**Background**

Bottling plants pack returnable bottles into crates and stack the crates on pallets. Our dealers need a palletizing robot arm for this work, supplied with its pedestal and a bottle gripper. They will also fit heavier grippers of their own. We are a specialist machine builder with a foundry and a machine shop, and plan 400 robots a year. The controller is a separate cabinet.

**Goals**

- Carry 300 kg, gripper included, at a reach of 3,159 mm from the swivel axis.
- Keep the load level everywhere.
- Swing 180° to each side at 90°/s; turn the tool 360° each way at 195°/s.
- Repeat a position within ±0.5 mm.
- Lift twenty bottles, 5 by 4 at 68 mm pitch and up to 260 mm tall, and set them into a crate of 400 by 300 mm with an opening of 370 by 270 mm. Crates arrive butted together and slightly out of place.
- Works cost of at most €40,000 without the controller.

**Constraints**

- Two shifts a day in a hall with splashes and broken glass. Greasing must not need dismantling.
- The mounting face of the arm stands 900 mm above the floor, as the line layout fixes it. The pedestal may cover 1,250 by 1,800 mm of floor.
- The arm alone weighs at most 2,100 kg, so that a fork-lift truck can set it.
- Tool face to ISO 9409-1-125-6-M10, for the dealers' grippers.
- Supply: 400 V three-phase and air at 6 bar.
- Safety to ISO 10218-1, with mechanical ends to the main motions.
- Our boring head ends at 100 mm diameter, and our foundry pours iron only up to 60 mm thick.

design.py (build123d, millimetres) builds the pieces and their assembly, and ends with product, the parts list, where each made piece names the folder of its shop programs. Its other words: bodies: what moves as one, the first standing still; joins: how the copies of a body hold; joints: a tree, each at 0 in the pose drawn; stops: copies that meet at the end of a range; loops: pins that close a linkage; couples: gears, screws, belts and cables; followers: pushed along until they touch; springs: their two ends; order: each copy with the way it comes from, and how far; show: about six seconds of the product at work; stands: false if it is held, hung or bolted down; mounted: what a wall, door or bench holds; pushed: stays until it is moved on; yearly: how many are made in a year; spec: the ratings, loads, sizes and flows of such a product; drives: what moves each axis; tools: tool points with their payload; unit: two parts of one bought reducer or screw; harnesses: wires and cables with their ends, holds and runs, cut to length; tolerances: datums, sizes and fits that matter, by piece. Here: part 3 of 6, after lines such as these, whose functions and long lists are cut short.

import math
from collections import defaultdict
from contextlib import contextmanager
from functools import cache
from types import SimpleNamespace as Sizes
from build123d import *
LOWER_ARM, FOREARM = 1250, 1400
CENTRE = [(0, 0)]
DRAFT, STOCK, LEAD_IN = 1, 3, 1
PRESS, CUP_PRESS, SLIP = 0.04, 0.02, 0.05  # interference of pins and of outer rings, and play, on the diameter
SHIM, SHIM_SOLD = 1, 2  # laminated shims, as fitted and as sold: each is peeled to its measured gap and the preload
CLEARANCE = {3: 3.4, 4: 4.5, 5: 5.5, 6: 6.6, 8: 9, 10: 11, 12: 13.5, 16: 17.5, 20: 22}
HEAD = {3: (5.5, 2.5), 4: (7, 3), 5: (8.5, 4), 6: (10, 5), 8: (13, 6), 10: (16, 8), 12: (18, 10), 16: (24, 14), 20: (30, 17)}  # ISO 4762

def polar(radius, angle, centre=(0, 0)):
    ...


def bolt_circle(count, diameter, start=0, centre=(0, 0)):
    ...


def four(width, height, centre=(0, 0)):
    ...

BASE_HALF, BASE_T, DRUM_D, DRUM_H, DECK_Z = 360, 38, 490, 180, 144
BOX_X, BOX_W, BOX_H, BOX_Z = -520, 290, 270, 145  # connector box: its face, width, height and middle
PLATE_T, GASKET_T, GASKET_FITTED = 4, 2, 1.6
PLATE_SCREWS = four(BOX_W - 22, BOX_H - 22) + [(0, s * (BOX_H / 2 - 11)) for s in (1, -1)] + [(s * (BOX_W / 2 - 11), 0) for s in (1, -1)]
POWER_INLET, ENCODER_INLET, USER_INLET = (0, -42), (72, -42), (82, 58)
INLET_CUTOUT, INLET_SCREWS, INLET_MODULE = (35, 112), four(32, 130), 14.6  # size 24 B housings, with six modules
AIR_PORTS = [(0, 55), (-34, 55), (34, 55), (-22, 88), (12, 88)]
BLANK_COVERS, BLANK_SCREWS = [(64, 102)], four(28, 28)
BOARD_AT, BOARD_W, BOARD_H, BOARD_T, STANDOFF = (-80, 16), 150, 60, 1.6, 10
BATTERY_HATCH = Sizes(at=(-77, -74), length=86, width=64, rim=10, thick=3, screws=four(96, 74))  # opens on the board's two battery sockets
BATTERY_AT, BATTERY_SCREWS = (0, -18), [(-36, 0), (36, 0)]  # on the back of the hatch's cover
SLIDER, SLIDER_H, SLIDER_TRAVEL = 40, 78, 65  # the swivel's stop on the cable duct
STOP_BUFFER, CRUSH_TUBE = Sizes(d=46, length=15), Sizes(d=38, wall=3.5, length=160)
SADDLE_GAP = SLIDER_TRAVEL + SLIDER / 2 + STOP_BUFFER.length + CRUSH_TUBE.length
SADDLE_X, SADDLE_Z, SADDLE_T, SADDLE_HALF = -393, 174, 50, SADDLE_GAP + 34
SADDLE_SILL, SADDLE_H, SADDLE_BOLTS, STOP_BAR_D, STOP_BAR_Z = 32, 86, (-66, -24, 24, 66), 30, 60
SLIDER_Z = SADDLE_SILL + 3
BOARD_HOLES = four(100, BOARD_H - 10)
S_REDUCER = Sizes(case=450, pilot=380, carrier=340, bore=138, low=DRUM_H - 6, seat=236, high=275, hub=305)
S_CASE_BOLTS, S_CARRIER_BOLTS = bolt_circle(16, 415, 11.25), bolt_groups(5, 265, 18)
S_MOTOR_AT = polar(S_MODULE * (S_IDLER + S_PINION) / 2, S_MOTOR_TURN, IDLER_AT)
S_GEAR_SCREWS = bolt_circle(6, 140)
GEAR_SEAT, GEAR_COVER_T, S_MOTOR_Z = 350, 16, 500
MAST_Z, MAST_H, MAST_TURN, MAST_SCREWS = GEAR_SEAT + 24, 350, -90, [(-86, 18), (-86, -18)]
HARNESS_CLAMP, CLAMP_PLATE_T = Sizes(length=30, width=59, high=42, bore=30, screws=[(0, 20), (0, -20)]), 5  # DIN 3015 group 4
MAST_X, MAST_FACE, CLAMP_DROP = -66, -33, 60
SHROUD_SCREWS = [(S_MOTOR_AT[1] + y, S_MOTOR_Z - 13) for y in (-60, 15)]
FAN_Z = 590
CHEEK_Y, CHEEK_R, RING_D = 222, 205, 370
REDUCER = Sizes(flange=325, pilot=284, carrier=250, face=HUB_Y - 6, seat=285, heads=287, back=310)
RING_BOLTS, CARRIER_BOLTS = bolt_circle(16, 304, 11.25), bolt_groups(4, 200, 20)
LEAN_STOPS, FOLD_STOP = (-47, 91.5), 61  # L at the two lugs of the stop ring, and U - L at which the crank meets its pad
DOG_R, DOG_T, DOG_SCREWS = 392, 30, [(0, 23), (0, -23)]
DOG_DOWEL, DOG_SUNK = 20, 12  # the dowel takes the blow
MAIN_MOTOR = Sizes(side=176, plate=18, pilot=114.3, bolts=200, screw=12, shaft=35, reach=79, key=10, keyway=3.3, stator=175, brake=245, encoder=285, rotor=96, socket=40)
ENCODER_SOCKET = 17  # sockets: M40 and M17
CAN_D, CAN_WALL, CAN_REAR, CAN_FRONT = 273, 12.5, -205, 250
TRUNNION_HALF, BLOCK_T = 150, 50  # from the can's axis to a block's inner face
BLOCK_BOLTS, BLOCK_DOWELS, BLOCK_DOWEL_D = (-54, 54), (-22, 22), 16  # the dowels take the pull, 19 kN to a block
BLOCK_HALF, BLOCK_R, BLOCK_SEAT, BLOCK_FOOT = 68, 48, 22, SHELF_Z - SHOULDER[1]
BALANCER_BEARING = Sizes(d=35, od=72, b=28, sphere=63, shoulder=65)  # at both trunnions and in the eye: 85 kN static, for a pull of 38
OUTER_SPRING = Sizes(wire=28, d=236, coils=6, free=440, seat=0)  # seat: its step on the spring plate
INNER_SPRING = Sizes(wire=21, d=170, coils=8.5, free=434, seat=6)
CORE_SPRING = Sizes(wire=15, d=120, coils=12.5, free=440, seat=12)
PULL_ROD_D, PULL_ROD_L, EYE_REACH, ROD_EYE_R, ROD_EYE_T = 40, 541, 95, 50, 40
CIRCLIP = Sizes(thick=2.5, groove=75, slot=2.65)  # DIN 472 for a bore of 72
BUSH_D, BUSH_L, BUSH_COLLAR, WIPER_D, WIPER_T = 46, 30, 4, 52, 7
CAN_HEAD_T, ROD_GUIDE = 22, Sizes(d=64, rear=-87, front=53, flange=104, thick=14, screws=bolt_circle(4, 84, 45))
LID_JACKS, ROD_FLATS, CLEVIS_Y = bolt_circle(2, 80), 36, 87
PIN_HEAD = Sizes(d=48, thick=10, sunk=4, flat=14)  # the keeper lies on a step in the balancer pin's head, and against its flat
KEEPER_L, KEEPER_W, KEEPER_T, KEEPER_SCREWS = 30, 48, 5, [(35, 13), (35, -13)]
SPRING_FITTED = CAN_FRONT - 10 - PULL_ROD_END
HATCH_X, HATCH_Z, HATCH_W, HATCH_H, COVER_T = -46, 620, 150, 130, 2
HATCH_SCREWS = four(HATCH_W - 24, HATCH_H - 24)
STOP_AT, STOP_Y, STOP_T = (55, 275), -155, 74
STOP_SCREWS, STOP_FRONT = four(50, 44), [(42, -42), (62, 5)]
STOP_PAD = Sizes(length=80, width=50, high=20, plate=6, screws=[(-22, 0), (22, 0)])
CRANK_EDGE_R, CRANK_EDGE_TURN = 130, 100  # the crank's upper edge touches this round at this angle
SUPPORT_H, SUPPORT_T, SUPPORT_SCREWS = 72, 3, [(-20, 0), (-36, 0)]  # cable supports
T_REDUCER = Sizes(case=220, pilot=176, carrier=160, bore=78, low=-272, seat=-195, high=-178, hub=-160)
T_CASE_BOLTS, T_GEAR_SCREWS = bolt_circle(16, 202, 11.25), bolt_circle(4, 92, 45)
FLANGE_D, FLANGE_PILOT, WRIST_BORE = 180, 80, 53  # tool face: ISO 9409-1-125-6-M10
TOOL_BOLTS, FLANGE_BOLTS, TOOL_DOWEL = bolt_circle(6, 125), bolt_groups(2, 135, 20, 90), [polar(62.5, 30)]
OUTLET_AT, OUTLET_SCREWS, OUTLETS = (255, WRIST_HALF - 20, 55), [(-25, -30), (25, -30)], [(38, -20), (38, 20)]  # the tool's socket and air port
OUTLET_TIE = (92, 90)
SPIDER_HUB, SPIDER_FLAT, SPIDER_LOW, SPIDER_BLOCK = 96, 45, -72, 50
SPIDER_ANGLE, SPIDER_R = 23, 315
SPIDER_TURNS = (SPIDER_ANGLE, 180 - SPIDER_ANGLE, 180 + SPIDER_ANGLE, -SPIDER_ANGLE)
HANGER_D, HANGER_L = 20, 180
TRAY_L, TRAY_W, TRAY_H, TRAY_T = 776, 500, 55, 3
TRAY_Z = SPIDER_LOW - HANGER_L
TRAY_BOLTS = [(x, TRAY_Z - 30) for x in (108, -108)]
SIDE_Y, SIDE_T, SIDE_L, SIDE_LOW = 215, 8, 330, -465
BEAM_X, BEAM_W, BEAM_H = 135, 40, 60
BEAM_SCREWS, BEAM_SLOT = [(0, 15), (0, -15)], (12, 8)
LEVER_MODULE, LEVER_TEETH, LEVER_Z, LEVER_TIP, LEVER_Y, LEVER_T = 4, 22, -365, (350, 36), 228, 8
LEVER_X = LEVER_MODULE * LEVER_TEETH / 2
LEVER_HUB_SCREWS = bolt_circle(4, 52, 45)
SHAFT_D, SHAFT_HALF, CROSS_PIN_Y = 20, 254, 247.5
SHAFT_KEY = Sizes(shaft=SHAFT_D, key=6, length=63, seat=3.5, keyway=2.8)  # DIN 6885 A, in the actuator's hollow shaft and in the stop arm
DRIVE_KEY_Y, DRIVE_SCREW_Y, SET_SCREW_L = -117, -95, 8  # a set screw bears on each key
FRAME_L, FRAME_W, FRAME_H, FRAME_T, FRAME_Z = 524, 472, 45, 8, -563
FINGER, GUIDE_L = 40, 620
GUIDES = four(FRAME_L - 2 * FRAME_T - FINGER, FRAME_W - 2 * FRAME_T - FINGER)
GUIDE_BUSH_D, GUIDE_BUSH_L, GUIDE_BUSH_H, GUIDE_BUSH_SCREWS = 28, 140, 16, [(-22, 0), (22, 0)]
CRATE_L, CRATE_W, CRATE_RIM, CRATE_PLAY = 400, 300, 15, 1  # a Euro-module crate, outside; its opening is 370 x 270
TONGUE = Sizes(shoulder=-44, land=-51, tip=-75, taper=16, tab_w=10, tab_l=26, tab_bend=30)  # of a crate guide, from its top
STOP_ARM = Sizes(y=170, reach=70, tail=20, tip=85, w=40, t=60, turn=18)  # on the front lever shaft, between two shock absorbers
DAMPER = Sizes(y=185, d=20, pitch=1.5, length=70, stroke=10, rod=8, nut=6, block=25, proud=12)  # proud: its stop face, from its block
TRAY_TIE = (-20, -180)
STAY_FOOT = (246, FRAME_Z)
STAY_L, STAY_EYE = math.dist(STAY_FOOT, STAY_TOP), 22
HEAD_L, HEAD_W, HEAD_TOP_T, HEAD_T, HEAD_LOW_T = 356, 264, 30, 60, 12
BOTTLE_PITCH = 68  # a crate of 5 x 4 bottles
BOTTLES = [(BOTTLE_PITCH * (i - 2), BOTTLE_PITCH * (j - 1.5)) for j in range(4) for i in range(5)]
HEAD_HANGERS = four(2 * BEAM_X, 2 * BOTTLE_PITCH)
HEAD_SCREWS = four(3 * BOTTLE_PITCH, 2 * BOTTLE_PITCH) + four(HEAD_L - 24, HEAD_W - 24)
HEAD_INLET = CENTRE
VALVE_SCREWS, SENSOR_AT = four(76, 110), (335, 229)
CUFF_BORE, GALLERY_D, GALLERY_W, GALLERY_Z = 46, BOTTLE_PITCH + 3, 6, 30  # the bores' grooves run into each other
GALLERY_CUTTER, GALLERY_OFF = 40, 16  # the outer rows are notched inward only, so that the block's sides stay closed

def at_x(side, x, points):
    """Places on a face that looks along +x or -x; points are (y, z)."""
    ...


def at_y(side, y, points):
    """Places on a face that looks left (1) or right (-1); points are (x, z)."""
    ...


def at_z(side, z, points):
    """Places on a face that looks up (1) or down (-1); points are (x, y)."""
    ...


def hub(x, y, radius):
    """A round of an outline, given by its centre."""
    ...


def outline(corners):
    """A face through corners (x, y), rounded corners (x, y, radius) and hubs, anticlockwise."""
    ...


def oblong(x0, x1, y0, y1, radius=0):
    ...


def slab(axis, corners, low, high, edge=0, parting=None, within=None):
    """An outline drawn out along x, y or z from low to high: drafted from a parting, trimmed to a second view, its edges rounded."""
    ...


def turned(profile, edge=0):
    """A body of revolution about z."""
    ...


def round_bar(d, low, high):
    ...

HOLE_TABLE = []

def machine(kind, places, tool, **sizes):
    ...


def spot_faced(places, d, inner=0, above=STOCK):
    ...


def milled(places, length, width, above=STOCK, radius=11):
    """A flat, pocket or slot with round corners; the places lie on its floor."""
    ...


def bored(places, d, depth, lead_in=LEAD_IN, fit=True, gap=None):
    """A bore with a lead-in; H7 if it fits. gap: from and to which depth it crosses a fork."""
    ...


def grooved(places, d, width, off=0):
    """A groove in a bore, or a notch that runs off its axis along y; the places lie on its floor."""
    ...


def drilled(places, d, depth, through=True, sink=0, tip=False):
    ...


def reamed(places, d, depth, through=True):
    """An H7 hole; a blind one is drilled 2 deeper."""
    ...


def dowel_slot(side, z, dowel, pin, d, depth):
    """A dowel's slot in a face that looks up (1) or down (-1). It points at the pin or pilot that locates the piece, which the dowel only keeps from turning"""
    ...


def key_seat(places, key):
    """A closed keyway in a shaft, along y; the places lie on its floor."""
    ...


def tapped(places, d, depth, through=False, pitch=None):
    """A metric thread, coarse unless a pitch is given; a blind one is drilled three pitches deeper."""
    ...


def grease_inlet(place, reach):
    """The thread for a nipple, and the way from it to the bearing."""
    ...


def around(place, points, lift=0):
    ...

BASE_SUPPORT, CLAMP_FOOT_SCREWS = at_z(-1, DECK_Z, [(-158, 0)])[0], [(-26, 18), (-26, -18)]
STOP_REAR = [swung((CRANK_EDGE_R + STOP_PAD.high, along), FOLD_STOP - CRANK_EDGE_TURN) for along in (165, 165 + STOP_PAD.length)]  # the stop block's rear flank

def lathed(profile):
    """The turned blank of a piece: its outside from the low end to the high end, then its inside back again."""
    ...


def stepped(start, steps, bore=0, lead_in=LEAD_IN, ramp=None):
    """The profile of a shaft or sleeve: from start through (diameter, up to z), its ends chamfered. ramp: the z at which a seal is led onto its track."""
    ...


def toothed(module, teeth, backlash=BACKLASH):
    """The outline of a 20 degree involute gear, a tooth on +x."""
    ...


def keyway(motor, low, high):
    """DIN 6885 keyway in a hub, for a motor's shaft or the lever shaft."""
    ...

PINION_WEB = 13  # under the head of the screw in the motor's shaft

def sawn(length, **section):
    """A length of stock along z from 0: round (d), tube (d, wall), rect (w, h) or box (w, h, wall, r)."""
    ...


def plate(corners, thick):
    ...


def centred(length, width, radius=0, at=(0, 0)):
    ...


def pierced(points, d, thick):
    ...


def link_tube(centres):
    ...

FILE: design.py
def make_front_link_tube():
    return link_tube(FOREARM)


def make_swivel_dog():
    with BuildPart() as dog:
        plate(oblong(-20, 22, -38, 38, 3), DOG_T)  # square corners, which stay on the slider in an overrun
        holes = at_z(1, DOG_T, DOG_SCREWS)
        drilled(holes, CLEARANCE[12], DOG_T)
        bored(holes, 19, DOG_SUNK, 0, False)
        bored(at_z(-1, 0, CENTRE), DOG_DOWEL, 23, 0.5)  # stepped, so that the dowel can't drop out
        drilled(at_z(1, DOG_T, CENTRE), 10, DOG_T)  # for the air, and for a drift
    return dog.part


# One degree past the swivel's range the dog has pushed the slider against a buffer, which holds the drive's peak of 20 kN.
# In an overrun at speed the tube behind the buffer folds up at about 75 kN and takes 7.5 kJ in 15 degrees, 2 of them from the drive; it is then renewed.
def make_crush_tube():
    with BuildPart() as tube:
        sawn(CRUSH_TUBE.length, type="tube", d=CRUSH_TUBE.d, wall=CRUSH_TUBE.wall)
    return tube.part


def make_stop_saddle():  # y is up
    ear = [(SADDLE_HALF, 0, 3), (SADDLE_HALF, SADDLE_H, 6), (SADDLE_GAP, SADDLE_H, 3), (SADDLE_GAP, SADDLE_SILL, 3)]
    with BuildPart() as saddle:
        plate(ear + [(-x, y, r) for x, y, r in reversed(ear)], SADDLE_T)
        holes = at_y(1, SADDLE_SILL, [(x, SADDLE_T / 2) for x in SADDLE_BOLTS])
        drilled(holes, CLEARANCE[16], SADDLE_SILL)
        bored(holes, 26, 17, 0, False)
        for side in (1, -1):
            drilled(at_x(side, side * SADDLE_HALF, [(STOP_BAR_Z, SADDLE_T / 2)]), STOP_BAR_D + 0.5, SADDLE_HALF - SADDLE_GAP)
        drilled(at_z(1, SADDLE_T, [(SADDLE_HALF - 17, STOP_BAR_Z)]), 6, SADDLE_T)
    return saddle.part


def make_stop_bar():
    with BuildPart() as bar:
        sawn(2 * SADDLE_HALF, type="round", d=STOP_BAR_D)
        drilled(at_y(1, STOP_BAR_D / 2, [(0, 2 * SADDLE_HALF - 17)]), 6, STOP_BAR_D)
    return bar.part


def make_stop_slider():
    with BuildPart() as slider:
        sawn(SLIDER_H, type="rect", w=SADDLE_T, h=SLIDER)
        drilled(at_y(1, SLIDER / 2, [(0, STOP_BAR_Z - SLIDER_Z)]), STOP_BAR_D + 0.5, SLIDER)
    return slider.part


STOP_FLANK = [(x - STOP_AT[0], z - STOP_AT[1]) for x, z in STOP_REAR]
STOP_PAD_SEAT = Pos(*STOP_FLANK[0], 30) * Rot(0, 0, CRANK_EDGE_TURN - FOLD_STOP) * at_x(-1, 0, [(STOP_PAD.length / 2, 0)])[0]
STOP_OUTLINE = [(*corner, 4) for corner in (*STOP_FRONT, (30, 45), (-60, 45), *reversed(STOP_FLANK))]


def make_crank_stop():
    with BuildPart() as stop:
        plate(STOP_OUTLINE, STOP_T)
        drilled(at_z(1, STOP_T, STOP_SCREWS), CLEARANCE[16], STOP_T)
        bored(at_z(1, STOP_T, STOP_SCREWS), 26, 22, 0, False)
        tapped(around(STOP_PAD_SEAT, STOP_PAD.screws), 6, 12)
        milled(at_z(1, STOP_T, [(-15, -3)]), 160, 104, 6)
    return stop.part


# ---------------------------------------------------------------- balancer
def make_spring_can():
    with BuildPart() as can:
        sawn(CAN_FRONT - CAN_REAR, type="tube", d=CAN_D, wall=CAN_WALL)
        for side in (1, -1):
            drilled(at_y(side, side * CAN_D / 2, [(0, -CAN_REAR)]), 25, CAN_WALL + 2)
    return can.part


def make_can_head():
    spigot = CAN_D - 2 * CAN_WALL - 1
    with BuildPart() as head:
        lathed([(spigot, -10, 1), (spigot, 0), (CAN_D, 0), (CAN_D, CAN_HEAD_T, 12), (ROD_GUIDE.d, CAN_HEAD_T, 1), (ROD_GUIDE.d, -10, 1)])
        tapped(at_z(1, CAN_HEAD_T, ROD_GUIDE.screws), 8, 18)
    return head.part


GUIDE_NIPPLE = at_x(1, ROD_GUIDE.flange / 2, [(0, ROD_GUIDE.thick / 2)])[0]

def make_rod_guide():  # z from the can's head; two bushes with a grease room between them, renewed without opening the can
    g = ROD_GUIDE
    floor = g.front - WIPER_T - BUSH_COLLAR
    with BuildPart() as guide:
        lathed([(g.d - SLIP, g.rear, 1), (g.d - SLIP, 0), (g.flange, 0), (g.flange, g.thick, 1), (g.d, g.thick), (g.d, g.front, 1),
                (WIPER_D, g.front, 0.5), (WIPER_D, floor), (BUSH_D, floor, 0.5), (BUSH_D, g.rear, 0.5)])
        drilled(at_z(1, g.thick, g.screws), CLEARANCE[8], g.thick)
        grease_inlet(GUIDE_NIPPLE, (g.flange - BUSH_D) / 2 + 1)
    return guide.part


def make_can_lid():
    spigot = CAN_D - 2 * CAN_WALL - 1
    with BuildPart() as lid:
        lathed([(spigot, -3, 1), (spigot, 0), (CAN_D, 0), (CAN_D, 14, 4), (120, 14), (120, 20, 2), (0, 20), (0, -3)])
        tapped(at_z(1, 20, LID_JACKS), 16, 23, True)
    return lid.part


def make_spring_plate():
    with BuildPart() as seat:
        outer, inner, core = (spring.d - 2 * spring.wire - 4 for spring in (OUTER_SPRING, INNER_SPRING, CORE_SPRING))
        lathed([(OUTER_SPRING.d + 2, -22, 2), (OUTER_SPRING.d + 2, 0, 1), (outer, 0), (outer, INNER_SPRING.seat, 1), (inner, INNER_SPRING.seat), (inner, CORE_SPRING.seat, 1),
                (core, CORE_SPRING.seat), (core, 18, 1), (PULL_ROD_D + 0.2, 18, 1), (PULL_ROD_D + 0.2, 0), (CLEARANCE[20], 0), (CLEARANCE[20], -22)])
    return seat.part


def coil_spring(size):
    with BuildPart() as spring:
        with BuildSketch():
            Circle(size.d / 2)
            Circle(size.d / 2 - size.wire, mode=Mode.SUBTRACT)
        extrude(amount=SPRING_FITTED - size.seat)
    return spring.part


def make_balancer_spring():
    return coil_spring(OUTER_SPRING)


def make_inner_balancer_spring():
    return coil_spring(INNER_SPRING)


def make_core_balancer_spring():
    return coil_spring(CORE_SPRING)


def make_pull_rod():
    with BuildPart() as rod:
        sawn(PULL_ROD_L, type="round", d=PULL_ROD_D)
        tapped(at_z(-1, 0, CENTRE) + at_z(1, PULL_ROD_L, CENTRE), 20, 44)
        for side in (1, -1):  # spanner flats
            milled(at_x(side, side * ROD_FLATS / 2, [(0, PULL_ROD_L - 25)]), 60, 26, (PULL_ROD_D - ROD_FLATS) / 2, 8.5)
    return rod.part


EYE_NIPPLE, BLOCK_NIPPLE = at_y(1, ROD_EYE_R, [(0, ROD_EYE_T / 2)])[0], at_y(1, BLOCK_R, [(0, BLOCK_T - BALANCER_BEARING.b / 2)])[0]  # over the outer rings' grease grooves
EYE_FLOOR = (ROD_EYE_T - BALANCER_BEARING.b) / 2


def rod_eye_outline(reach):
    return [hub(0, 0, ROD_EYE_R), (66, -24, 20), (reach, -24), (reach, 24), (66, 24, 20)]


def make_pull_rod_eye():
    b = BALANCER_BEARING
    with BuildPart() as eye:
        plate(rod_eye_outline(EYE_REACH), ROD_EYE_T)
        milled(at_x(1, EYE_REACH, [(0, ROD_EYE_T / 2)]), 60, 50)
        bored(at_z(1, ROD_EYE_T, CENTRE), b.od - CUP_PRESS, ROD_EYE_T - EYE_FLOOR, 0.5)
        bored(at_z(1, EYE_FLOOR, CENTRE), b.shoulder, EYE_FLOOR, 0, False)
        grooved(at_z(1, EYE_FLOOR + b.b, CENTRE), CIRCLIP.groove, CIRCLIP.slot)
        tapped(at_x(1, EYE_REACH, [(0, ROD_EYE_T / 2)]), 20, 36)
        tapped([EYE_NIPPLE], 6, ROD_EYE_R - b.od / 2 + 1, True)
    return eye.part


def make_balancer_pin():  # z from the keeper's seat; goes in from the arm's open side, and is drawn by its thread; the inner ring finds its own place on it
    h = PIN_HEAD
    top = h.thick - h.sunk
    with BuildPart() as pin:
        lathed(stepped(CLEVIS_Y + 2 - REDUCER.face, [(BALANCER_BEARING.d - 0.02, -h.sunk), (h.d, top)], 0, 2))
        tapped(at_z(1, top, CENTRE), 16, 24)
        milled(at_z(1, 0, [(h.flat + 12, 0)]), 24, h.d + 20, top)
    return pin.part


def make_pin_keeper():  # the pin can neither turn nor walk out
    with BuildPart() as keeper:
        plate(oblong(PIN_HEAD.flat + 0.1, PIN_HEAD.flat + KEEPER_L, -KEEPER_W / 2, KEEPER_W / 2, 3), KEEPER_T)
        pierced(KEEPER_SCREWS, CLEARANCE[8], KEEPER_T)
    return keeper.part


def make_bronze_bush():
    with BuildPart() as bush:
        lathed(stepped(-BUSH_L, [(BUSH_D + 1.5 * PRESS, 0), (WIPER_D - 1, BUSH_COLLAR - 0.2)], PULL_ROD_D + 0.16, 0.5))
    return bush.part


def make_trunnion():  # z from the can's skin; its shoulder meets the bearing's inner ring only
    face = TRUNNION_HALF - CAN_D / 2
    with BuildPart() as trunnion:
        lathed(stepped(-11, [(24.8, 0), (56, face - 4), (43, face - 0.3), (BALANCER_BEARING.d - 0.02, face + BLOCK_T - 2)]))
    return trunnion.part


def block_outline(foot):
    top = BLOCK_SEAT + STOCK
    with BuildSketch() as block:
        add(outline(oblong(-BLOCK_HALF, BLOCK_HALF, foot, top)))
        Circle(BLOCK_R)
        fillet(block.vertices().filter_by_position(Axis.Y, top - 1, top + 1), 3)
    return block.face()


def make_trunnion_block():  # a pillow block on long screws, which keep their preload
    b, foot = BALANCER_BEARING, at_y(-1, BLOCK_FOOT, [(0, BLOCK_T / 2)])[0]
    seats = at_y(1, BLOCK_SEAT, [(x, BLOCK_T / 2) for x in BLOCK_BOLTS])
    with BuildPart() as block:
        extrude(block_outline(BLOCK_FOOT), BLOCK_T)
        milled([foot], 2 * BLOCK_HALF + 10, BLOCK_T + 10)
        reamed(around(foot, [(x, 0) for x in BLOCK_DOWELS]), BLOCK_DOWEL_D, 22, False)
        spot_faced(seats, 26, above=6)
        drilled(seats, CLEARANCE[16], BLOCK_SEAT - BLOCK_FOOT)
        bored(at_z(1, BLOCK_T, CENTRE), b.od - CUP_PRESS, b.b)
        bored(at_z(1, BLOCK_T - b.b, CENTRE), b.shoulder, 3, 0, False)
        bored(at_z(1, BLOCK_T - b.b - 3, CENTRE), b.d + 3, BLOCK_T - b.b - 3, 0, False)
        tapped([BLOCK_NIPPLE], 6, BLOCK_R - b.od / 2 + 1, True)
    return block.part


# ---------------------------------------------------------------- sheet metal
def folded(path, width, thick, front=None):
    """A strip across y, bent at one thickness' radius; path (x, z) is the middle of the sheet, and front (y, z) trims its upright leg."""
    HOLE_TABLE.append(Sizes(kind="fold", path=path, width=width, thick=thick, front=front))
    points = [Vector(p) for p in path]
    ways = [(b - a).normalized() for a, b in zip(points, points[1:])]
    sides = {1: [], -1: []}
    for point, before, after in zip(points, ways[:1] + ways, ways + ways[-1:]):
        left, turn = (before + after).rotate(Axis.Z, 90) * (thick / 2 / (1 + before.dot(after))), before.cross(after).Z
        for s, corners in sides.items():
            corners.append((point.X + s * left.X, point.Y + s * left.Y, 0 if abs(turn) < 1e-6 else thick if s * turn > 0 else 2 * thick))
    add(slab("y", sides[-1] + sides[1][::-1], -width / 2, width / 2, within=front and slab("x", front, -width, width)))


def window(places, length, width, radius, thick):
    machine("window", places, slab("z", centred(length, width, radius), -thick, 0), length=length, width=width, radius=radius)


def make_cable_support():
    half = SUPPORT_T / 2
    with BuildPart() as support:
        folded([(-44, half), (0, half), (0, SUPPORT_H - half), (48, SUPPORT_H - half)], 20, SUPPORT_T)
        drilled(at_z(1, SUPPORT_T, SUPPORT_SCREWS), CLEARANCE[6], SUPPORT_T)
    return support.part


def make_cable_lug():
    with BuildPart() as lug:
        folded([(-44, SUPPORT_T / 2), (0, SUPPORT_T / 2), (0, 36)], 20, SUPPORT_T)
        drilled(at_z(1, SUPPORT_T, SUPPORT_SCREWS), CLEARANCE[6], SUPPORT_T)
    return lug.part


MAST_CLAMPS = [at_x(side, x, [(0, z)])[0] * Rot(0, 0, 90) for side, x, z in ((1, MAST_FACE, MAST_H), (-1, MAST_X - CLAMP_PLATE_T / 2, MAST_H - 125))]
BASE_CLAMP = Pos(28, 0, CLAMP_DROP)


def make_cable_mast():
    half = CLAMP_PLATE_T / 2
    with BuildPart() as mast:
        folded([(-100, half), (MAST_X, half), (MAST_X, MAST_H - 100), (MAST_FACE - half, MAST_H - 40), (MAST_FACE - half, MAST_H + 15)], 60, CLAMP_PLATE_T)
        drilled(at_z(1, CLAMP_PLATE_T, MAST_SCREWS), CLEARANCE[6], CLAMP_PLATE_T)
        tapped([hole for seat in MAST_CLAMPS for hole in around(seat, HARNESS_CLAMP.screws)], 6, CLAMP_PLATE_T, True)
    return mast.part


def make_clamp_bracket():
    half = CLAMP_PLATE_T / 2
    with BuildPart() as bracket:
        folded([(-40, half), (0, half), (0, CLAMP_DROP - half), (44, CLAMP_DROP - half)], 60, CLAMP_PLATE_T)
        drilled(at_z(1, CLAMP_PLATE_T, CLAMP_FOOT_SCREWS), CLEARANCE[6], CLAMP_PLATE_T)
        tapped(around(BASE_CLAMP, HARNESS_CLAMP.screws), 6, CLAMP_PLATE_T, True)
    return bracket.part


def tie_slots(place, thick):
    """Two slots, with a bridge between them for a cable tie; the cable runs along x."""
    window(around(place, [(0, 8), (0, -8)]), 12, 5, 2, thick)


def make_outlet_bracket():  # x points away from the wrist's wall
    x, z = OUTLET_TIE
    with BuildPart() as bracket:
        folded([(SUPPORT_T / 2, -42), (SUPPORT_T / 2, 0), (x, 0), (x, z + 16)], 80, SUPPORT_T)
        drilled(at_x(1, SUPPORT_T, OUTLET_SCREWS), CLEARANCE[6], SUPPORT_T)
        drilled(at_z(1, SUPPORT_T / 2, OUTLETS), 20.5, SUPPORT_T)
        tie_slots(at_x(1, x + SUPPORT_T / 2, [(0, z)])[0] * Rot(0, 0, 90), SUPPORT_T)
    return bracket.part


SHROUD_T, SHROUD_H, SHROUD_OUT = 2, 370, 112
SHROUD_Z = S_MOTOR_Z - 25 + SHROUD_H / 2


def make_fan_shroud():  # y is up, z points away from the turret
    x, z = MAIN_MOTOR.side / 2 + 4 + SHROUD_T / 2, SHROUD_OUT - SHROUD_T / 2
    with BuildPart() as shroud:
        folded([(-x, -30), (-x, z), (x, z), (x, -30)], SHROUD_H, SHROUD_T)
        fan = at_z(1, SHROUD_OUT, [(0, FAN_Z - SHROUD_Z)])
        drilled(fan, 114, SHROUD_T)
        drilled(around(fan[0], four(105, 105)), CLEARANCE[4], SHROUD_T)
        window(at_z(1, SHROUD_OUT, [(0, S_MOTOR_Z + 233 - SHROUD_Z)]), 64, 110, 12, SHROUD_T)
        for side in (1, -1):
            drilled(at_x(side, side * (x + SHROUD_T / 2), [(h - SHROUD_Z, S_MOTOR_AT[1] - y) for y, h in SHROUD_SCREWS]), CLEARANCE[6], SHROUD_T)
    return shroud.part


def make_hatch_cover():
    with BuildPart() as cover:
        plate(centred(HATCH_W, HATCH_H, 18), COVER_T)
        pierced(HATCH_SCREWS, CLEARANCE[6], COVER_T)
    return cover.part


def make_blank_cover():
    with BuildPart() as cover:
        plate(centred(40, 40, 4), COVER_T)
        pierced(BLANK_SCREWS, CLEARANCE[4], COVER_T)
    return cover.part


PLATE_RIM, BOX_MOUTH = centred(BOX_W - 6, BOX_H - 6, 11), centred(BOX_W - 44, BOX_H - 44, 14)
BATTERY_RIM = centred(BATTERY_HATCH.length + 2 * BATTERY_HATCH.rim, BATTERY_HATCH.width + 2 * BATTERY_HATCH.rim, 5)
BATTERY_MOUTH = centred(BATTERY_HATCH.length, BATTERY_HATCH.width, 6)


def make_connector_plate():
    with BuildPart() as panel:
        plate(PLATE_RIM, PLATE_T)
        pierced(PLATE_SCREWS, CLEARANCE[6], PLATE_T)
        pierced(AIR_PORTS + [USER_INLET], 20.5, PLATE_T)
        pierced(BLANK_COVERS, 16, PLATE_T)  # for a fieldbus tube
        tapped([hole for cover in at_z(1, PLATE_T, BLANK_COVERS) for hole in around(cover, BLANK_SCREWS)], 4, PLATE_T, True)
        for centre in (POWER_INLET, ENCODER_INLET):
            add(slab("z", centred(*INLET_CUTOUT, 3, centre), 0, PLATE_T), mode=Mode.SUBTRACT)
            tapped(around(Pos(*centre, PLATE_T), INLET_SCREWS), 4, PLATE_T, True)
        tapped(around(Pos(*BOARD_AT, PLATE_T) * Rot(0, 0, 90), BOARD_HOLES), 3, PLATE_T, True)
        add(Pos(*BATTERY_HATCH.at) * slab("z", BATTERY_MOUTH, 0, PLATE_T), mode=Mode.SUBTRACT)
        tapped(around(Pos(*BATTERY_HATCH.at, PLATE_T), BATTERY_HATCH.screws), 4, PLATE_T, True)
    return panel.part


def flat_gasket(rim, mouth, holes, screw):
    with BuildPart() as gasket:
        plate(rim, GASKET_T)
        add(slab("z", mouth, 0, GASKET_T), mode=Mode.SUBTRACT)
        pierced(holes, CLEARANCE[screw], GASKET_T)
    return gasket.part


def make_plate_gasket():
    return flat_gasket(PLATE_RIM, BOX_MOUTH, PLATE_SCREWS, 6)


def make_battery_gasket():
    return flat_gasket(BATTERY_RIM, BATTERY_MOUTH, BATTERY_HATCH.screws, 4)


def make_battery_cover():
    thick = BATTERY_HATCH.thick
    with BuildPart() as cover:
        plate(BATTERY_RIM, thick)
        pierced(BATTERY_HATCH.screws, CLEARANCE[4], thick)
        tapped(around(Pos(*BATTERY_AT, thick), BATTERY_SCREWS), 3, thick, True)
    return cover.part


def make_encoder_board():
    with BuildPart() as board:
        plate(centred(BOARD_W, BOARD_H), BOARD_T)
        pierced(BOARD_HOLES, 3.2, BOARD_T)
    return board.part


# ---------------------------------------------------------------- gripper
def make_spider_hub():
    with BuildPart() as spider:
        lathed(stepped(SPIDER_LOW, [(SPIDER_HUB, -12), (160, 0), (FLANGE_PILOT - SLIP, 6)], WRIST_BORE))
        drilled(at_z(1, 0, TOOL_BOLTS), CLEARANCE[10], 12)
        dowel_slot(1, 0, *TOOL_DOWEL, *CENTRE, 10, 13)
        milled([Rot(0, 0, turn) * at_z(-1, -14, [(SPIDER_FLAT + 12, 0)])[0] for turn in SPIDER_TURNS], 24, 58, -14 - SPIDER_LOW)  # flats for the arms
    return spider.part


def make_spider_arm():
    with BuildPart() as arm:
        sawn(SPIDER_R - SPIDER_FLAT - SPIDER_BLOCK / 2, type="box", w=25, h=50, wall=3, r=4)
        drilled(at_y(-1, -25, [(0, 40)]), 4, 3)  # vent
    return arm.part


def make_spider_block():
    with BuildPart() as block:
        sawn(66, type="rect", w=SPIDER_BLOCK, h=SPIDER_BLOCK)
        drilled(at_z(1, 66, CENTRE), CLEARANCE[10], 66)
    return block.part


def make_hanger():
    with BuildPart() as hanger:
        sawn(HANGER_L, type="round", d=HANGER_D)
        tapped(at_z(-1, 0, CENTRE) + at_z(1, HANGER_L, CENTRE), 10, 25)
    return hanger.part


def make_tray():  # z from its top
    bend = 2 * TRAY_T
    with BuildPart() as tray:
        for axis, half, run in (("y", TRAY_L / 2, TRAY_W / 2 - bend), ("x", TRAY_W / 2, TRAY_L / 2 - bend)):
            inner = half - TRAY_T
            add(slab(axis, [(half, -TRAY_H), (half, 0, bend), (-half, 0, bend), (-half, -TRAY_H), (-inner, -TRAY_H), (-inner, -TRAY_T, TRAY_T), (inner, -TRAY_T, TRAY_T), (inner, -TRAY_H)], -run, run))
        window(at_z(1, 0, [(160, 0), (-160, 0)]), 190, 330, 30, TRAY_T)
        drilled(at_z(1, 0, [polar(SPIDER_R, a) for a in SPIDER_TURNS]), CLEARANCE[10], TRAY_T)
        tie_slots(Pos(*TRAY_TIE), TRAY_T)
        drilled(at_z(1, 0, GUIDES), GUIDE_BUSH_D + 1, TRAY_T)
        drilled([hole for guide in at_z(1, 0, GUIDES) for hole in around(guide, GUIDE_BUSH_SCREWS)], CLEARANCE[5] + 0.5, TRAY_T)
        drilled(at_z(1, 0, [(SENSOR_AT[0], LEVER_Y + 3)]), 8, TRAY_T)  # the sensor looks down at the raised lever
        drilled(at_z(1, 0, VALVE_SCREWS + [(SENSOR_AT[0] + x, SENSOR_AT[1]) for x in (-12, 12)]), CLEARANCE[6], TRAY_T)
        for side in (1, -1):
            drilled(at_y(side, side * TRAY_W / 2, [(x, z - TRAY_Z) for x, z in TRAY_BOLTS]), CLEARANCE[12], TRAY_T)
    return tray.part


ACTUATOR_SCREWS, ACTUATOR_PORTS, ACTUATOR_L = bolt_circle(4, 100, 45), [polar(40, 135), polar(40, 225)], 90


def make_side_plate():  # y from the levers' shafts
    with BuildPart() as side:
        plate(oblong(-SIDE_L / 2, SIDE_L / 2, SIDE_LOW - LEVER_Z, TRAY_Z - 8 - LEVER_Z, 4), SIDE_T)
        reamed(at_z(1, SIDE_T, [(LEVER_X, 0), (-LEVER_X, 0)]), 25, SIDE_T)
        pierced([(LEVER_X + x, y) for x, y in ACTUATOR_SCREWS], CLEARANCE[8], SIDE_T)
        pierced([(s * BEAM_X, SIDE_LOW + BEAM_H / 2 + y - LEVER_Z) for s in (1, -1) for _, y in BEAM_SCREWS], CLEARANCE[8], SIDE_T)
    return side.part


def make_tray_spacer():
    with BuildPart() as spacer:
        length = TRAY_W / 2 - TRAY_T - SIDE_Y
        sawn(length, type="round", d=25)
        tapped(at_z(1, length, CENTRE), 12, 23)
    return spacer.part


def make_head_beam():
    length = 2 * (SIDE_Y - SIDE_T)
    with BuildPart() as beam:
        sawn(length, type="rect", w=BEAM_W, h=BEAM_H)
        tapped(at_z(-1, 0, BEAM_SCREWS) + at_z(1, length, BEAM_SCREWS), 8, 20)
        drilled(at_y(1, BEAM_H / 2, [(0, length / 2 + s * BOTTLE_PITCH) for s in (1, -1)]), CLEARANCE[10], BEAM_H)
        for side in (1, -1):  # a slot along each flank
            milled(at_x(side, side * (BEAM_W / 2 - BEAM_SLOT[1]), [(0, length / 2)]), BEAM_SLOT[0], length + 2 * BEAM_SLOT[0], BEAM_SLOT[1], 5.5)
    return beam.part


def make_glide_bush():  # the lever stands in front of its collar
    with BuildPart() as bush:
        lathed(stepped(-12, [(25.15, 0), (36, LEVER_Y - SIDE_Y - 0.6)], SHAFT_D + 0.3, 0.5))
    return bush.part


def make_guide_bush():  # floats in the tray until it is set to its rod and screwed down
    with BuildPart() as bush:
        lathed(stepped(-GUIDE_BUSH_L, [(GUIDE_BUSH_D, 0), (58, GUIDE_BUSH_H)], 0, 0.5))
        drilled(at_z(1, GUIDE_BUSH_H, CENTRE), SHAFT_D + 0.5, GUIDE_BUSH_H + GUIDE_BUSH_L)
        tapped(at_z(1, GUIDE_BUSH_H, GUIDE_BUSH_SCREWS), 5, GUIDE_BUSH_H, True)
    return bush.part


KEY_SEATS = at_y(-1, SHAFT_KEY.seat - SHAFT_D / 2, [(0, SHAFT_HALF + y) for y in (DRIVE_KEY_Y, STOP_ARM.y)])
SET_SCREW_R = SHAFT_D / 2 - SHAFT_KEY.seat + SHAFT_KEY.key + SET_SCREW_L  # from the shaft's axis to the screw's top


def make_lever_shaft():  # both are made alike, and the rear one's keyways stay empty
    with BuildPart() as shaft:
        sawn(2 * SHAFT_HALF, type="round", d=SHAFT_D)
        key_seat(KEY_SEATS, SHAFT_KEY)
        drilled([Rot(0, 0, STOP_ARM.turn) * hole for hole in at_y(1, SHAFT_D / 2, [(0, SHAFT_HALF + y) for y in (-CROSS_PIN_Y, CROSS_PIN_Y)])], 6, SHAFT_D)
    return shaft.part


def make_stop_arm():  # z from its tip
    a = STOP_ARM
    with BuildPart() as arm:
        sawn(a.tip + a.tail, type="rect", w=a.w, h=a.t)
        reamed(at_y(1, a.t / 2, [(0, a.tip)]), SHAFT_D + 0.03, a.t)
        tapped(at_z(1, a.tip + a.tail, CENTRE), 6, a.tail - SHAFT_D / 2, True)
        with Locations(at_y(1, 0, [(0, a.tip)])[0] * Rot(0, 0, 90)):
            keyway(SHAFT_KEY, -a.t / 2, a.t / 2)
    return arm.part


DAMPER_OFF = SIDE_Y - SIDE_T - DAMPER.y


def make_damper_block():  # z from the side plate
    with BuildPart() as block:
        sawn(DAMPER_OFF + STOP_ARM.w / 2, type="rect", w=STOP_ARM.w, h=DAMPER.block)
        drilled(at_y(1, DAMPER.block / 2, [(0, DAMPER_OFF)]), DAMPER.d + 0.5, DAMPER.block)
    return block.part


def make_geared_lever():
    with BuildPart() as lever:
        with BuildSketch():
            add(toothed(LEVER_MODULE, LEVER_TEETH, 0.1), rotation=-90 / LEVER_TEETH)
            add(outline([(0, 0), polar(90, 102.3), (-90, 0), polar(90, 265.9)]), mode=Mode.INTERSECT)
            add(outline([hub(0, 0, 38), (60, -47, 120), hub(math.hypot(*LEVER_TIP), 0, 12), (60, 47, 120)]))
            Circle(SHAFT_D / 2 + 0.2, mode=Mode.SUBTRACT)
        extrude(amount=LEVER_T)
        tapped(at_z(1, LEVER_T, [(math.hypot(*LEVER_TIP), 0)]), 6, LEVER_T, True)
        tapped(at_z(1, LEVER_T, LEVER_HUB_SCREWS), 5, LEVER_T, True)
    return lever.part


def make_lever_hub():
    with BuildPart() as lever_hub:
        lathed(stepped(0, [(64, 5), (40, SHAFT_HALF - LEVER_Y - LEVER_T)], SHAFT_D + 0.1))
        drilled(at_y(1, 20, [(0, CROSS_PIN_Y - LEVER_Y - LEVER_T)]), 6, 40)
        drilled(at_z(-1, 0, LEVER_HUB_SCREWS), CLEARANCE[5], 5)
    return lever_hub.part


def make_stay_rod():
    with BuildPart() as rod:
        sawn(STAY_L - STAY_EYE, type="round", d=8)
    return rod.part


def make_stay_eye():
    with BuildPart() as eye:
        lathed([(STAY_EYE, 0.2, 0.5), (STAY_EYE, 11.8, 0.5), (8.2, 11.8), (8.2, 0.2)])
    return eye.part


def make_frame_side():
    with BuildPart() as bar:
        plate(centred(FRAME_L, FRAME_H, 2), FRAME_T)
        pierced([(x, 0) for x in (-140, 0, 140)], 9, FRAME_T)
        tapped(at_z(1, FRAME_T, [(STAY_FOOT[0], 0), (-STAY_FOOT[0], 0)]), 6, FRAME_T, True)
    return bar.part


def make_frame_end():
    with BuildPart() as bar:
        plate(centred(FRAME_W - 2 * FRAME_T, FRAME_H), FRAME_T)
        pierced([(x, 0) for x in (-140, 0, 140)], 9, FRAME_T)
    return bar.part


FINGER_L = FRAME_H - 9  # ends 3 above the frame's lower edge, clear of the neighbouring crates' rims


def make_crate_finger():  # z points down; a corner block of the frame, which holds a guide rod
    with BuildPart() as finger:
        sawn(FINGER_L, type="rect", w=FINGER, h=FINGER)
        drilled(at_z(-1, 0, CENTRE), SHAFT_D + 0.5, 25, False)
    return finger.part


# The guides work inside the crate, so crates may stand butted: two tabs draw it to the middle lengthwise, the tongue's flanks crosswise,
# and the shoulders then rest on its own rim. The tabs lie between the rows of bottles, and the head's grooves pass them.
def make_crate_guide():  # x points inward from the frame's end
    face = (FRAME_L - CRATE_L) / 2 - FRAME_T + CRATE_RIM + CRATE_PLAY + TRAY_T / 2
    width, land, t = CRATE_W - 4, CRATE_W / 2 - CRATE_RIM - CRATE_PLAY, TONGUE
    knee, tab = t.tip - 6, (BOTTLE_PITCH - t.tab_w / 2, BOTTLE_PITCH + t.tab_w / 2)
    half = [(tab[0], t.tip), (tab[0], -width), (tab[1], -width), (tab[1], t.tip), (land - t.taper, t.tip), (land, t.land), (land, t.shoulder), (width, t.shoulder), (width, width)]
    with BuildPart() as guide:
        folded([(0, 0), (face, 0), (face, knee), polar(t.tab_l, t.tab_bend - 90, (face, knee))], width, TRAY_T, half + [(-y, z) for y, z in reversed(half)])
    return guide.part


def make_guide_rod():
    with BuildPart() as rod:
        sawn(GUIDE_L, type="tube", d=SHAFT_D, wall=2)
    return rod.part


def head_plate(thick):
    plate(centred(HEAD_L, HEAD_W, 8), thick)
    milled(at_z(1, -0.5, [(s * HEAD_L / 2, BOTTLE_PITCH * j) for s in (1, -1) for j in (-1, 0, 1)]), 26, 18, thick, 8.5)  # grooves between the rows


def make_head_top():
    with BuildPart() as top:
        head_plate(HEAD_TOP_T)
        tapped(at_z(1, HEAD_TOP_T, BOTTLES), 8, 17)
        drilled(at_z(-1, 0, BOTTLES), CLEARANCE[8], HEAD_TOP_T - 16, False)
        drilled(at_z(1, HEAD_TOP_T, HEAD_SCREWS), CLEARANCE[8], HEAD_TOP_T)
        drilled(at_z(1, HEAD_TOP_T, HEAD_HANGERS), CLEARANCE[10], HEAD_TOP_T)
        bored(at_z(-1, 0, HEAD_HANGERS), 18, 13, 0, False)
        drilled(at_z(1, HEAD_TOP_T, HEAD_INLET), 7.9, HEAD_TOP_T)
        tapped(at_z(1, HEAD_TOP_T, HEAD_INLET), 10, 14)
    return top.part


def make_head_block():
    with BuildPart() as block:
        head_plate(HEAD_T)
        bored(at_z(1, HEAD_T, BOTTLES), CUFF_BORE, HEAD_T, fit=False)
        grooved(at_z(1, GALLERY_Z, [(x, y) for x, y in BOTTLES if abs(y) < BOTTLE_PITCH]), GALLERY_D, GALLERY_W)
        for side in (1, -1):
            grooved(at_z(1, GALLERY_Z, [(x, y) for x, y in BOTTLES if side * y > BOTTLE_PITCH]), GALLERY_CUTTER, GALLERY_W, -side * GALLERY_OFF)
        drilled(at_z(1, HEAD_T, HEAD_INLET), 6, HEAD_T - GALLERY_Z - GALLERY_W)
        bored(at_z(1, HEAD_T, HEAD_INLET), 14, 1.5, 0, False)  # for an O-ring 10 x 2
        milled(at_z(-1, 24, [(-side * BOTTLE_PITCH / 2, side * HEAD_W / 2) for side in (1, -1)]), 32, 24, 24, 6)
        tapped(at_z(1, HEAD_T, HEAD_SCREWS), 8, 23)
        tapped(at_z(-1, 0, HEAD_SCREWS), 8, 20)
    return block.part


def make_head_mouth():
    with BuildPart() as mouth:
        head_plate(HEAD_LOW_T)
        bored(at_z(1, HEAD_LOW_T, BOTTLES), 34, HEAD_LOW_T, 6, False)  # funnels for the bottle necks
        drilled(at_z(1, HEAD_LOW_T, HEAD_SCREWS), CLEARANCE[8], HEAD_LOW_T, sink=18.2)
    return mouth.part


# ================================================================ bought pieces
def hex_socket(top, flats, depth):
    add(slab("z", bolt_circle(6, flats / math.cos(math.pi / 6)), top - depth, top), mode=Mode.SUBTRACT)


def hexagon(flats, low, high):
    add(slab("z", bolt_circle(6, flats / math.cos(math.pi / 6)), low, high))


def make_cap_screw(d, length):
    with BuildPart() as screw:
        add(turned([(0, -length), (d, -length, 0.1 * d), (d, 0), (HEAD[d][0], 0), (HEAD[d][0], d, 0.1 * d), (0, d)]))
        hex_socket(d, HEAD[d][1], 0.55 * d)
    return screw.part


def make_sunk_screw(d, length):
    with BuildPart() as screw:
        add(turned([(0, -length), (d, -length, 0.1 * d), (d, -0.62 * d), (2.24 * d, 0), (0, 0)]))
        hex_socket(0, 0.6 * d, 0.44 * d)
    return screw.part


def make_button_screw(d, length):
    with BuildPart() as screw:
        with BuildSketch(Plane.XZ):
            with BuildLine():
                Polyline((0.35 * d, 0.55 * d), (0, 0.55 * d), (0, -length), (0.4 * d, -length), (d / 2, 0.1 * d - length), (d / 2, 0), (0.875 * d, 0), (0.875 * d, 0.08 * d))
                RadiusArc((0.35 * d, 0.55 * d), (0.875 * d, 0.08 * d), d)
            make_face()
        revolve(axis=Axis.Z)
        hex_socket(0.55 * d, 0.6 * d, 0.35 * d)
    return screw.part


def make_hex_bolt(d, length):
    with BuildPart() as bolt:
        add(turned([(0, -length), (d, -length, 0.6), (d, 0), (0, 0)]))
        hexagon(1.5 * d, 0, 0.625 * d)
    return bolt.part


def make_nut(d, flats, high):
    with BuildPart() as nut:
        hexagon(flats, 0, high)
        Hole(d / 2)
    return nut.part

def make_ring(bore, d, high):
    with BuildPart() as ring:
        add(round_bar(d, 0, high))
        Hole(bore / 2)
    return ring.part


def make_tube_cap():
    return turned([(0, -12), (16.3, -12, 1), (16.3, 0), (SHAFT_D, 0), (SHAFT_D, 3, 1.5), (0, 3)])


def make_shim(od):
    return make_ring(od - 11, od - 0.3, SHIM)


def make_dowel(d, length):
    return turned(stepped(0, [(d, length)], 0, 0.6))


def make_parallel_key(key):  # z from the keyway's floor
    with BuildPart() as part:
        with BuildSketch():
            SlotOverall(key.length, key.key, rotation=90)
        extrude(amount=key.key)
        chamfer(part.faces().filter_by(Plane.XY).edges(), 0.3)
    return part.part


def make_set_screw(d, length):
    with BuildPart() as screw:
        add(turned([(0, -length), (d, -length, 0.1 * d), (d, 0), (0, 0)]))
        hex_socket(0, d / 2, 0.52 * d)
    return screw.part


def make_stud(d, length):
    return turned(stepped(-length, [(d, 0)], 0, 0.6))


def make_o_ring(bore, cord):
    with BuildPart() as ring:
        Torus((bore + cord) / 2, cord / 2)
    return ring.part


def raceway(size, z):
    """Diameter of a taper roller bearing's outer raceway, z from the outer ring's back."""
    return size.od - 0.13 * (size.od - size.d) - 0.46 * (size.c - z)


def make_bearing_cup(size):
    return turned([(raceway(size, 0) + 0.08, 0), (size.od, 0, 1), (size.od, size.c, 0.5), (raceway(size, size.c) + 0.08, size.c)])


def make_bearing_cone(size):
    roller, low, high = 0.21 * (size.od - size.d), size.t - 0.87 * size.b, size.t - 0.24 * size.b
    track = [raceway(size, z) - 2 * roller for z in (low, high)]
    middle = (low + high) / 2
    with BuildPart() as cone:
        add(turned([(size.d, size.t - size.b), (track[0] + 2, size.t - size.b), (track[0] + 2, low), (track[0], low), (track[1], high), (track[1] + 5, high), (track[1] + 5, size.t), (size.d, size.t, 1.5)]))
        with PolarLocations(raceway(size, middle) / 2 - 0.53 * roller, 17):
            with Locations(Pos(0, 0, middle - 1) * Rot(0, math.degrees(math.atan(0.23)), 0)):
                Cylinder(0.5 * roller, high - low - 2)
    return cone.part


def make_spherical_outer(b):
    return make_ring(b.d, b.od, b.b) - Pos(0, 0, b.b / 2) * Solid.make_sphere(b.sphere / 2)


def make_spherical_inner(b):  # with its rollers
    return make_ring(b.d, b.od, b.b) & Pos(0, 0, b.b / 2) * Solid.make_sphere(b.sphere / 2 - SLIP)


def make_circlip():
    outer, lugs = CIRCLIP.groove / 2, [polar(33, -90 + side * 15) for side in (1, -1)]
    with BuildPart() as ring:
        with BuildSketch():
            Circle(outer)
            with Locations((0, -1.3)):
                Circle(outer - 5.1, mode=Mode.SUBTRACT)
            Rectangle(12, 2 * outer, align=(Align.CENTER, Align.MAX), mode=Mode.SUBTRACT)
            with Locations(*lugs):
                Circle(3.6)
                Circle(1.5, mode=Mode.SUBTRACT)
        extrude(amount=CIRCLIP.thick)
    return ring.part


def make_wiper():
    d = PULL_ROD_D
    return turned([(d + 3, 0), (WIPER_D, 0, 0.5), (WIPER_D, WIPER_T), (d + 5, WIPER_T), (d + 2, WIPER_T + 3), (d + 0.02, WIPER_T + 3), (d + 3, 4)])


def make_lip_seal(d, od, wide):
    return turned([(d + 3, 0), (od, 0, 0.5), (od, wide, 0.5), (od - 5, wide), (od - 5, 0.3 * wide), (d + 6, 0.3 * wide), (d + 6, 0.95 * wide), (d + 3, 0.95 * wide), (d + 0.02, 0.72 * wide), (d + 3, 0.3 * wide)])


# ---------------------------------------------------------------- servo motors: z from the flange to the encoder, sockets toward -y
def socket_places(m):
    """The mouths of the power socket and of the encoder socket."""
    return at_y(-1, -m.side / 2 - 10, [(0, (m.stator + m.brake) / 2)]) + at_y(-1, -m.side / 2 - 10, [(0, (m.brake + m.encoder) / 2)])


def make_motor_stator(m):
    with BuildPart() as stator:
        add(slab("z", centred(m.side - 4, m.side - 4, 10), m.plate, m.stator))
        with Locations(*bolt_circle(4, m.bolts + 3 * m.screw, 45)):
            add(round_bar(5.2 * m.screw, m.plate, m.stator), mode=Mode.SUBTRACT)
        for turn in (0, 90, 180, 270):  # cooling flutes
            for x in (-0.14 * m.side, 0, 0.14 * m.side):
                add(Rot(0, 0, turn) * slab("z", centred(8, 10, 0, (x, m.side / 2)), m.plate + 14, m.stator - 14), mode=Mode.SUBTRACT)
        plate(centred(m.side, m.side, 12), m.plate)
        add(turned([(0, -3.2), (m.pilot - SLIP, -3.2, 0.5), (m.pilot - SLIP, 0), (0, 0)]))
        pierced(bolt_circle(4, m.bolts, 45), CLEARANCE[m.screw], m.plate)
        journal = m.shaft + 5.1
        add(turned([(0, -4), (journal, -4), (journal, m.plate + 6), (m.rotor + 2, m.plate + 6), (m.rotor + 2, m.stator - 16), (journal, m.stator - 16), (journal, m.stator), (0, m.stator)]), mode=Mode.SUBTRACT)
    return stator.part


def shaft_screw(m):
    return 8 if m.shaft > 30 else 6


def make_motor_rotor(m):
    journal = m.shaft + 5
    with BuildPart() as rotor:  # shaft with its key, magnet drum, brake disc and code disc
        add(turned(stepped(-m.reach, [(m.shaft - 0.02, -5), (journal, m.plate + 8), (m.rotor, m.stator - 18), (journal, m.stator + 6), (m.rotor + 14, m.stator + 12), (16, m.brake + 12), (50, m.brake + 14), (16, m.brake + 18)])))
        add(slab("x", [hub(0, 14 - m.reach, m.key / 2 - 0.01), hub(0, -18, m.key / 2 - 0.01)], 0, m.shaft / 2 + m.keyway - 0.3))
        add(round_bar(shaft_screw(m), -m.reach, 20 - m.reach), mode=Mode.SUBTRACT)
    return rotor.part


def make_motor_brake(m):
    with BuildPart() as brake:
        add(turned([(m.rotor + 18, m.stator), (m.side - 12, m.stator), (m.side - 12, m.brake, 6), (18, m.brake), (18, m.stator + 12.3), (m.rotor + 18, m.stator + 12.3)]))
        with Locations(socket_places(m)[0]):
            add(slab("z", centred(m.socket + 16, m.socket + 12, 4), -24, -8))
            add(round_bar(m.socket, -10, 0))
    return brake.part


def make_motor_encoder(m):
    with BuildPart() as encoder:
        add(turned([(56, m.brake), (0.66 * m.side, m.brake), (0.66 * m.side, m.encoder, 6), (0, m.encoder), (0, m.brake + 22), (56, m.brake + 22)]))
        with Locations(socket_places(m)[1]):
            add(slab("z", centred(34, 26, 4), -0.2 * m.side - 12, -8))
            add(round_bar(ENCODER_SOCKET, -10, 0))
    return encoder.part


PLUG_OUT, PLUG_REACH, PLUG_PITCH = {40: 62, 17: 28}, {40: 58, 17: 40}, {40: 1.5, 17: 1}


def make_elbow_plug(d):
    """z from the socket's mouth; the cable leaves along +x."""
    with BuildPart() as plug:
        add(turned([(d, -7), (d + 6, -7, 1), (d + 6, 12, 1), (d, 12), (d, PLUG_OUT[d] + 0.5 * d, 0.2 * d), (0, PLUG_OUT[d] + 0.5 * d), (0, 0), (d, 0)]))
        add(at_x(1, 0, [(0, PLUG_OUT[d])])[0] * turned(stepped(0, [(0.58 * d, 0.7 * PLUG_REACH[d]), (0.8 * d, PLUG_REACH[d])])))
    return plug.part


def make_fan():
    with BuildPart() as fan:
        plate(centred(120, 120, 8), 38)
        pierced(CENTRE, 114, 38)
        pierced(four(105, 105), 4.4, 38)
        add(round_bar(50, 4, 38))
        with PolarLocations(39, 7):
            with Locations(Pos(0, 0, 19) * Rot(40, 0, 0)):
                Box(30, 26, 1.5)
        for d in (68, 84, 100):  # finger guard
            add(Pos(0, 0, 36) * make_ring(d - 2, d + 2, 2))
        with Locations(Pos(0, 0, 37), Pos(0, 0, 37) * Rot(0, 0, 90)):
            Box(118, 4, 2)
    return fan.part


# ---------------------------------------------------------------- cycloidal reducers: case, carrier and input; discs and pins undrawn
def through(points, d, low, high):
    with Locations(*points):
        add(round_bar(d, low, high), mode=Mode.SUBTRACT)


def make_shoulder_case():  # z is the distance from the robot's middle plane
    r = REDUCER
    with BuildPart() as case:
        spigot = r.pilot - 4 - SLIP
        add(turned(stepped(CHEEK_Y + 1, [(r.pilot - SLIP, r.seat), (r.flange, r.back), (spigot, r.back + 2), (spigot - 4.6, r.back + 6), (spigot, r.back + 8)], r.carrier + 0.1, 0.5)))
        through(RING_BOLTS, CLEARANCE[12], r.seat, r.back)
    return case.part


def make_shoulder_carrier():
    r = REDUCER
    with BuildPart() as carrier:
        add(turned(stepped(r.face, [(r.carrier - SLIP, r.back - 8)], 51)))
        through(CARRIER_BOLTS, CLEARANCE[16], r.face, r.back)
        through(CARRIER_BOLTS, 26, r.heads, r.back)
        through(bolt_circle(3, 150, 60), 70, r.seat - 8, r.back)  # wells of the three crankshafts
    return carrier.part


def make_shoulder_input():  # z from the motor's face
    m = MAIN_MOTOR
    with BuildPart() as gear:
        add(turned(stepped(-m.reach - 12, [(50, -10)], ramp=-m.reach - 12)))
        add(Pos(0, 0, -m.reach - 36) * Solid.extrude(toothed(2, 18), (0, 0, 24)))
        add(turned([(0, 0), (m.shaft, 0), (m.shaft, -m.reach), (9, -m.reach), (9, -m.reach - PINION_WEB), (15, -m.reach - PINION_WEB), (15, -150), (0, -150)]), mode=Mode.SUBTRACT)
        keyway(m, 6 - m.reach, -10)
    return gear.part


def hollow_case(r, low, bolts, screw, seat, well):
    with BuildPart() as case:
        add(turned(stepped(low, [(r.case, r.seat), (r.pilot - SLIP, r.seat + 14)], r.carrier + 0.1)))
        through(bolts, CLEARANCE[screw], low, r.seat)
        through(bolts, well, low, seat)
        through(CENTRE, r.carrier + 10.1, r.seat - 24.05, r.seat - 7.95)  # race of the main bearings
    return case.part


def hollow_carrier(r, bolts, screw):
    with BuildPart() as carrier:
        add(turned(stepped(r.low, [(r.carrier - SLIP, r.seat - 24), (r.carrier + 10, r.seat - 8), (r.carrier - SLIP, r.high)], r.bore)))
        through(bolts, screw, r.low, r.low + 2.2 * screw)
        through(CENTRE, r.bore + 16.1, r.high - 30.05, r.high - 13.95)  # seat of the input's bearing
    return carrier.part


def hollow_input(r, bore, pilot, screws, screw):
    with BuildPart() as sun:
        add(turned(stepped(r.high - 40, [(r.bore - 2, r.high - 30), (r.bore + 16, r.high - 14), (r.bore - 2, r.hub - 13), (2 * math.hypot(*screws[0]) + 2 * screw, r.hub), (pilot - SLIP, r.hub + 7)], bore)))
        through(screws, screw, r.hub - 13, r.hub)
    return sun.part


def make_swivel_case():
    return hollow_case(S_REDUCER, DRUM_H + 8, S_CASE_BOLTS, 12, S_REDUCER.seat - 30, 20)


def make_swivel_carrier():
    return hollow_carrier(S_REDUCER, S_CARRIER_BOLTS, 16)


def make_swivel_input():
    return hollow_input(S_REDUCER, 104, 120, S_GEAR_SCREWS, 8)


def make_wrist_case():
    return hollow_case(T_REDUCER, T_REDUCER.low + 3, T_CASE_BOLTS, 8, T_REDUCER.seat - 65, 22)


def make_wrist_carrier():
    return hollow_carrier(T_REDUCER, FLANGE_BOLTS, 10)


def make_wrist_input():
    return hollow_input(T_REDUCER, 63, 76, T_GEAR_SCREWS, 6)


# ---------------------------------------------------------------- fittings
GREASE_NIPPLE_D = 6  # thread, major diameter
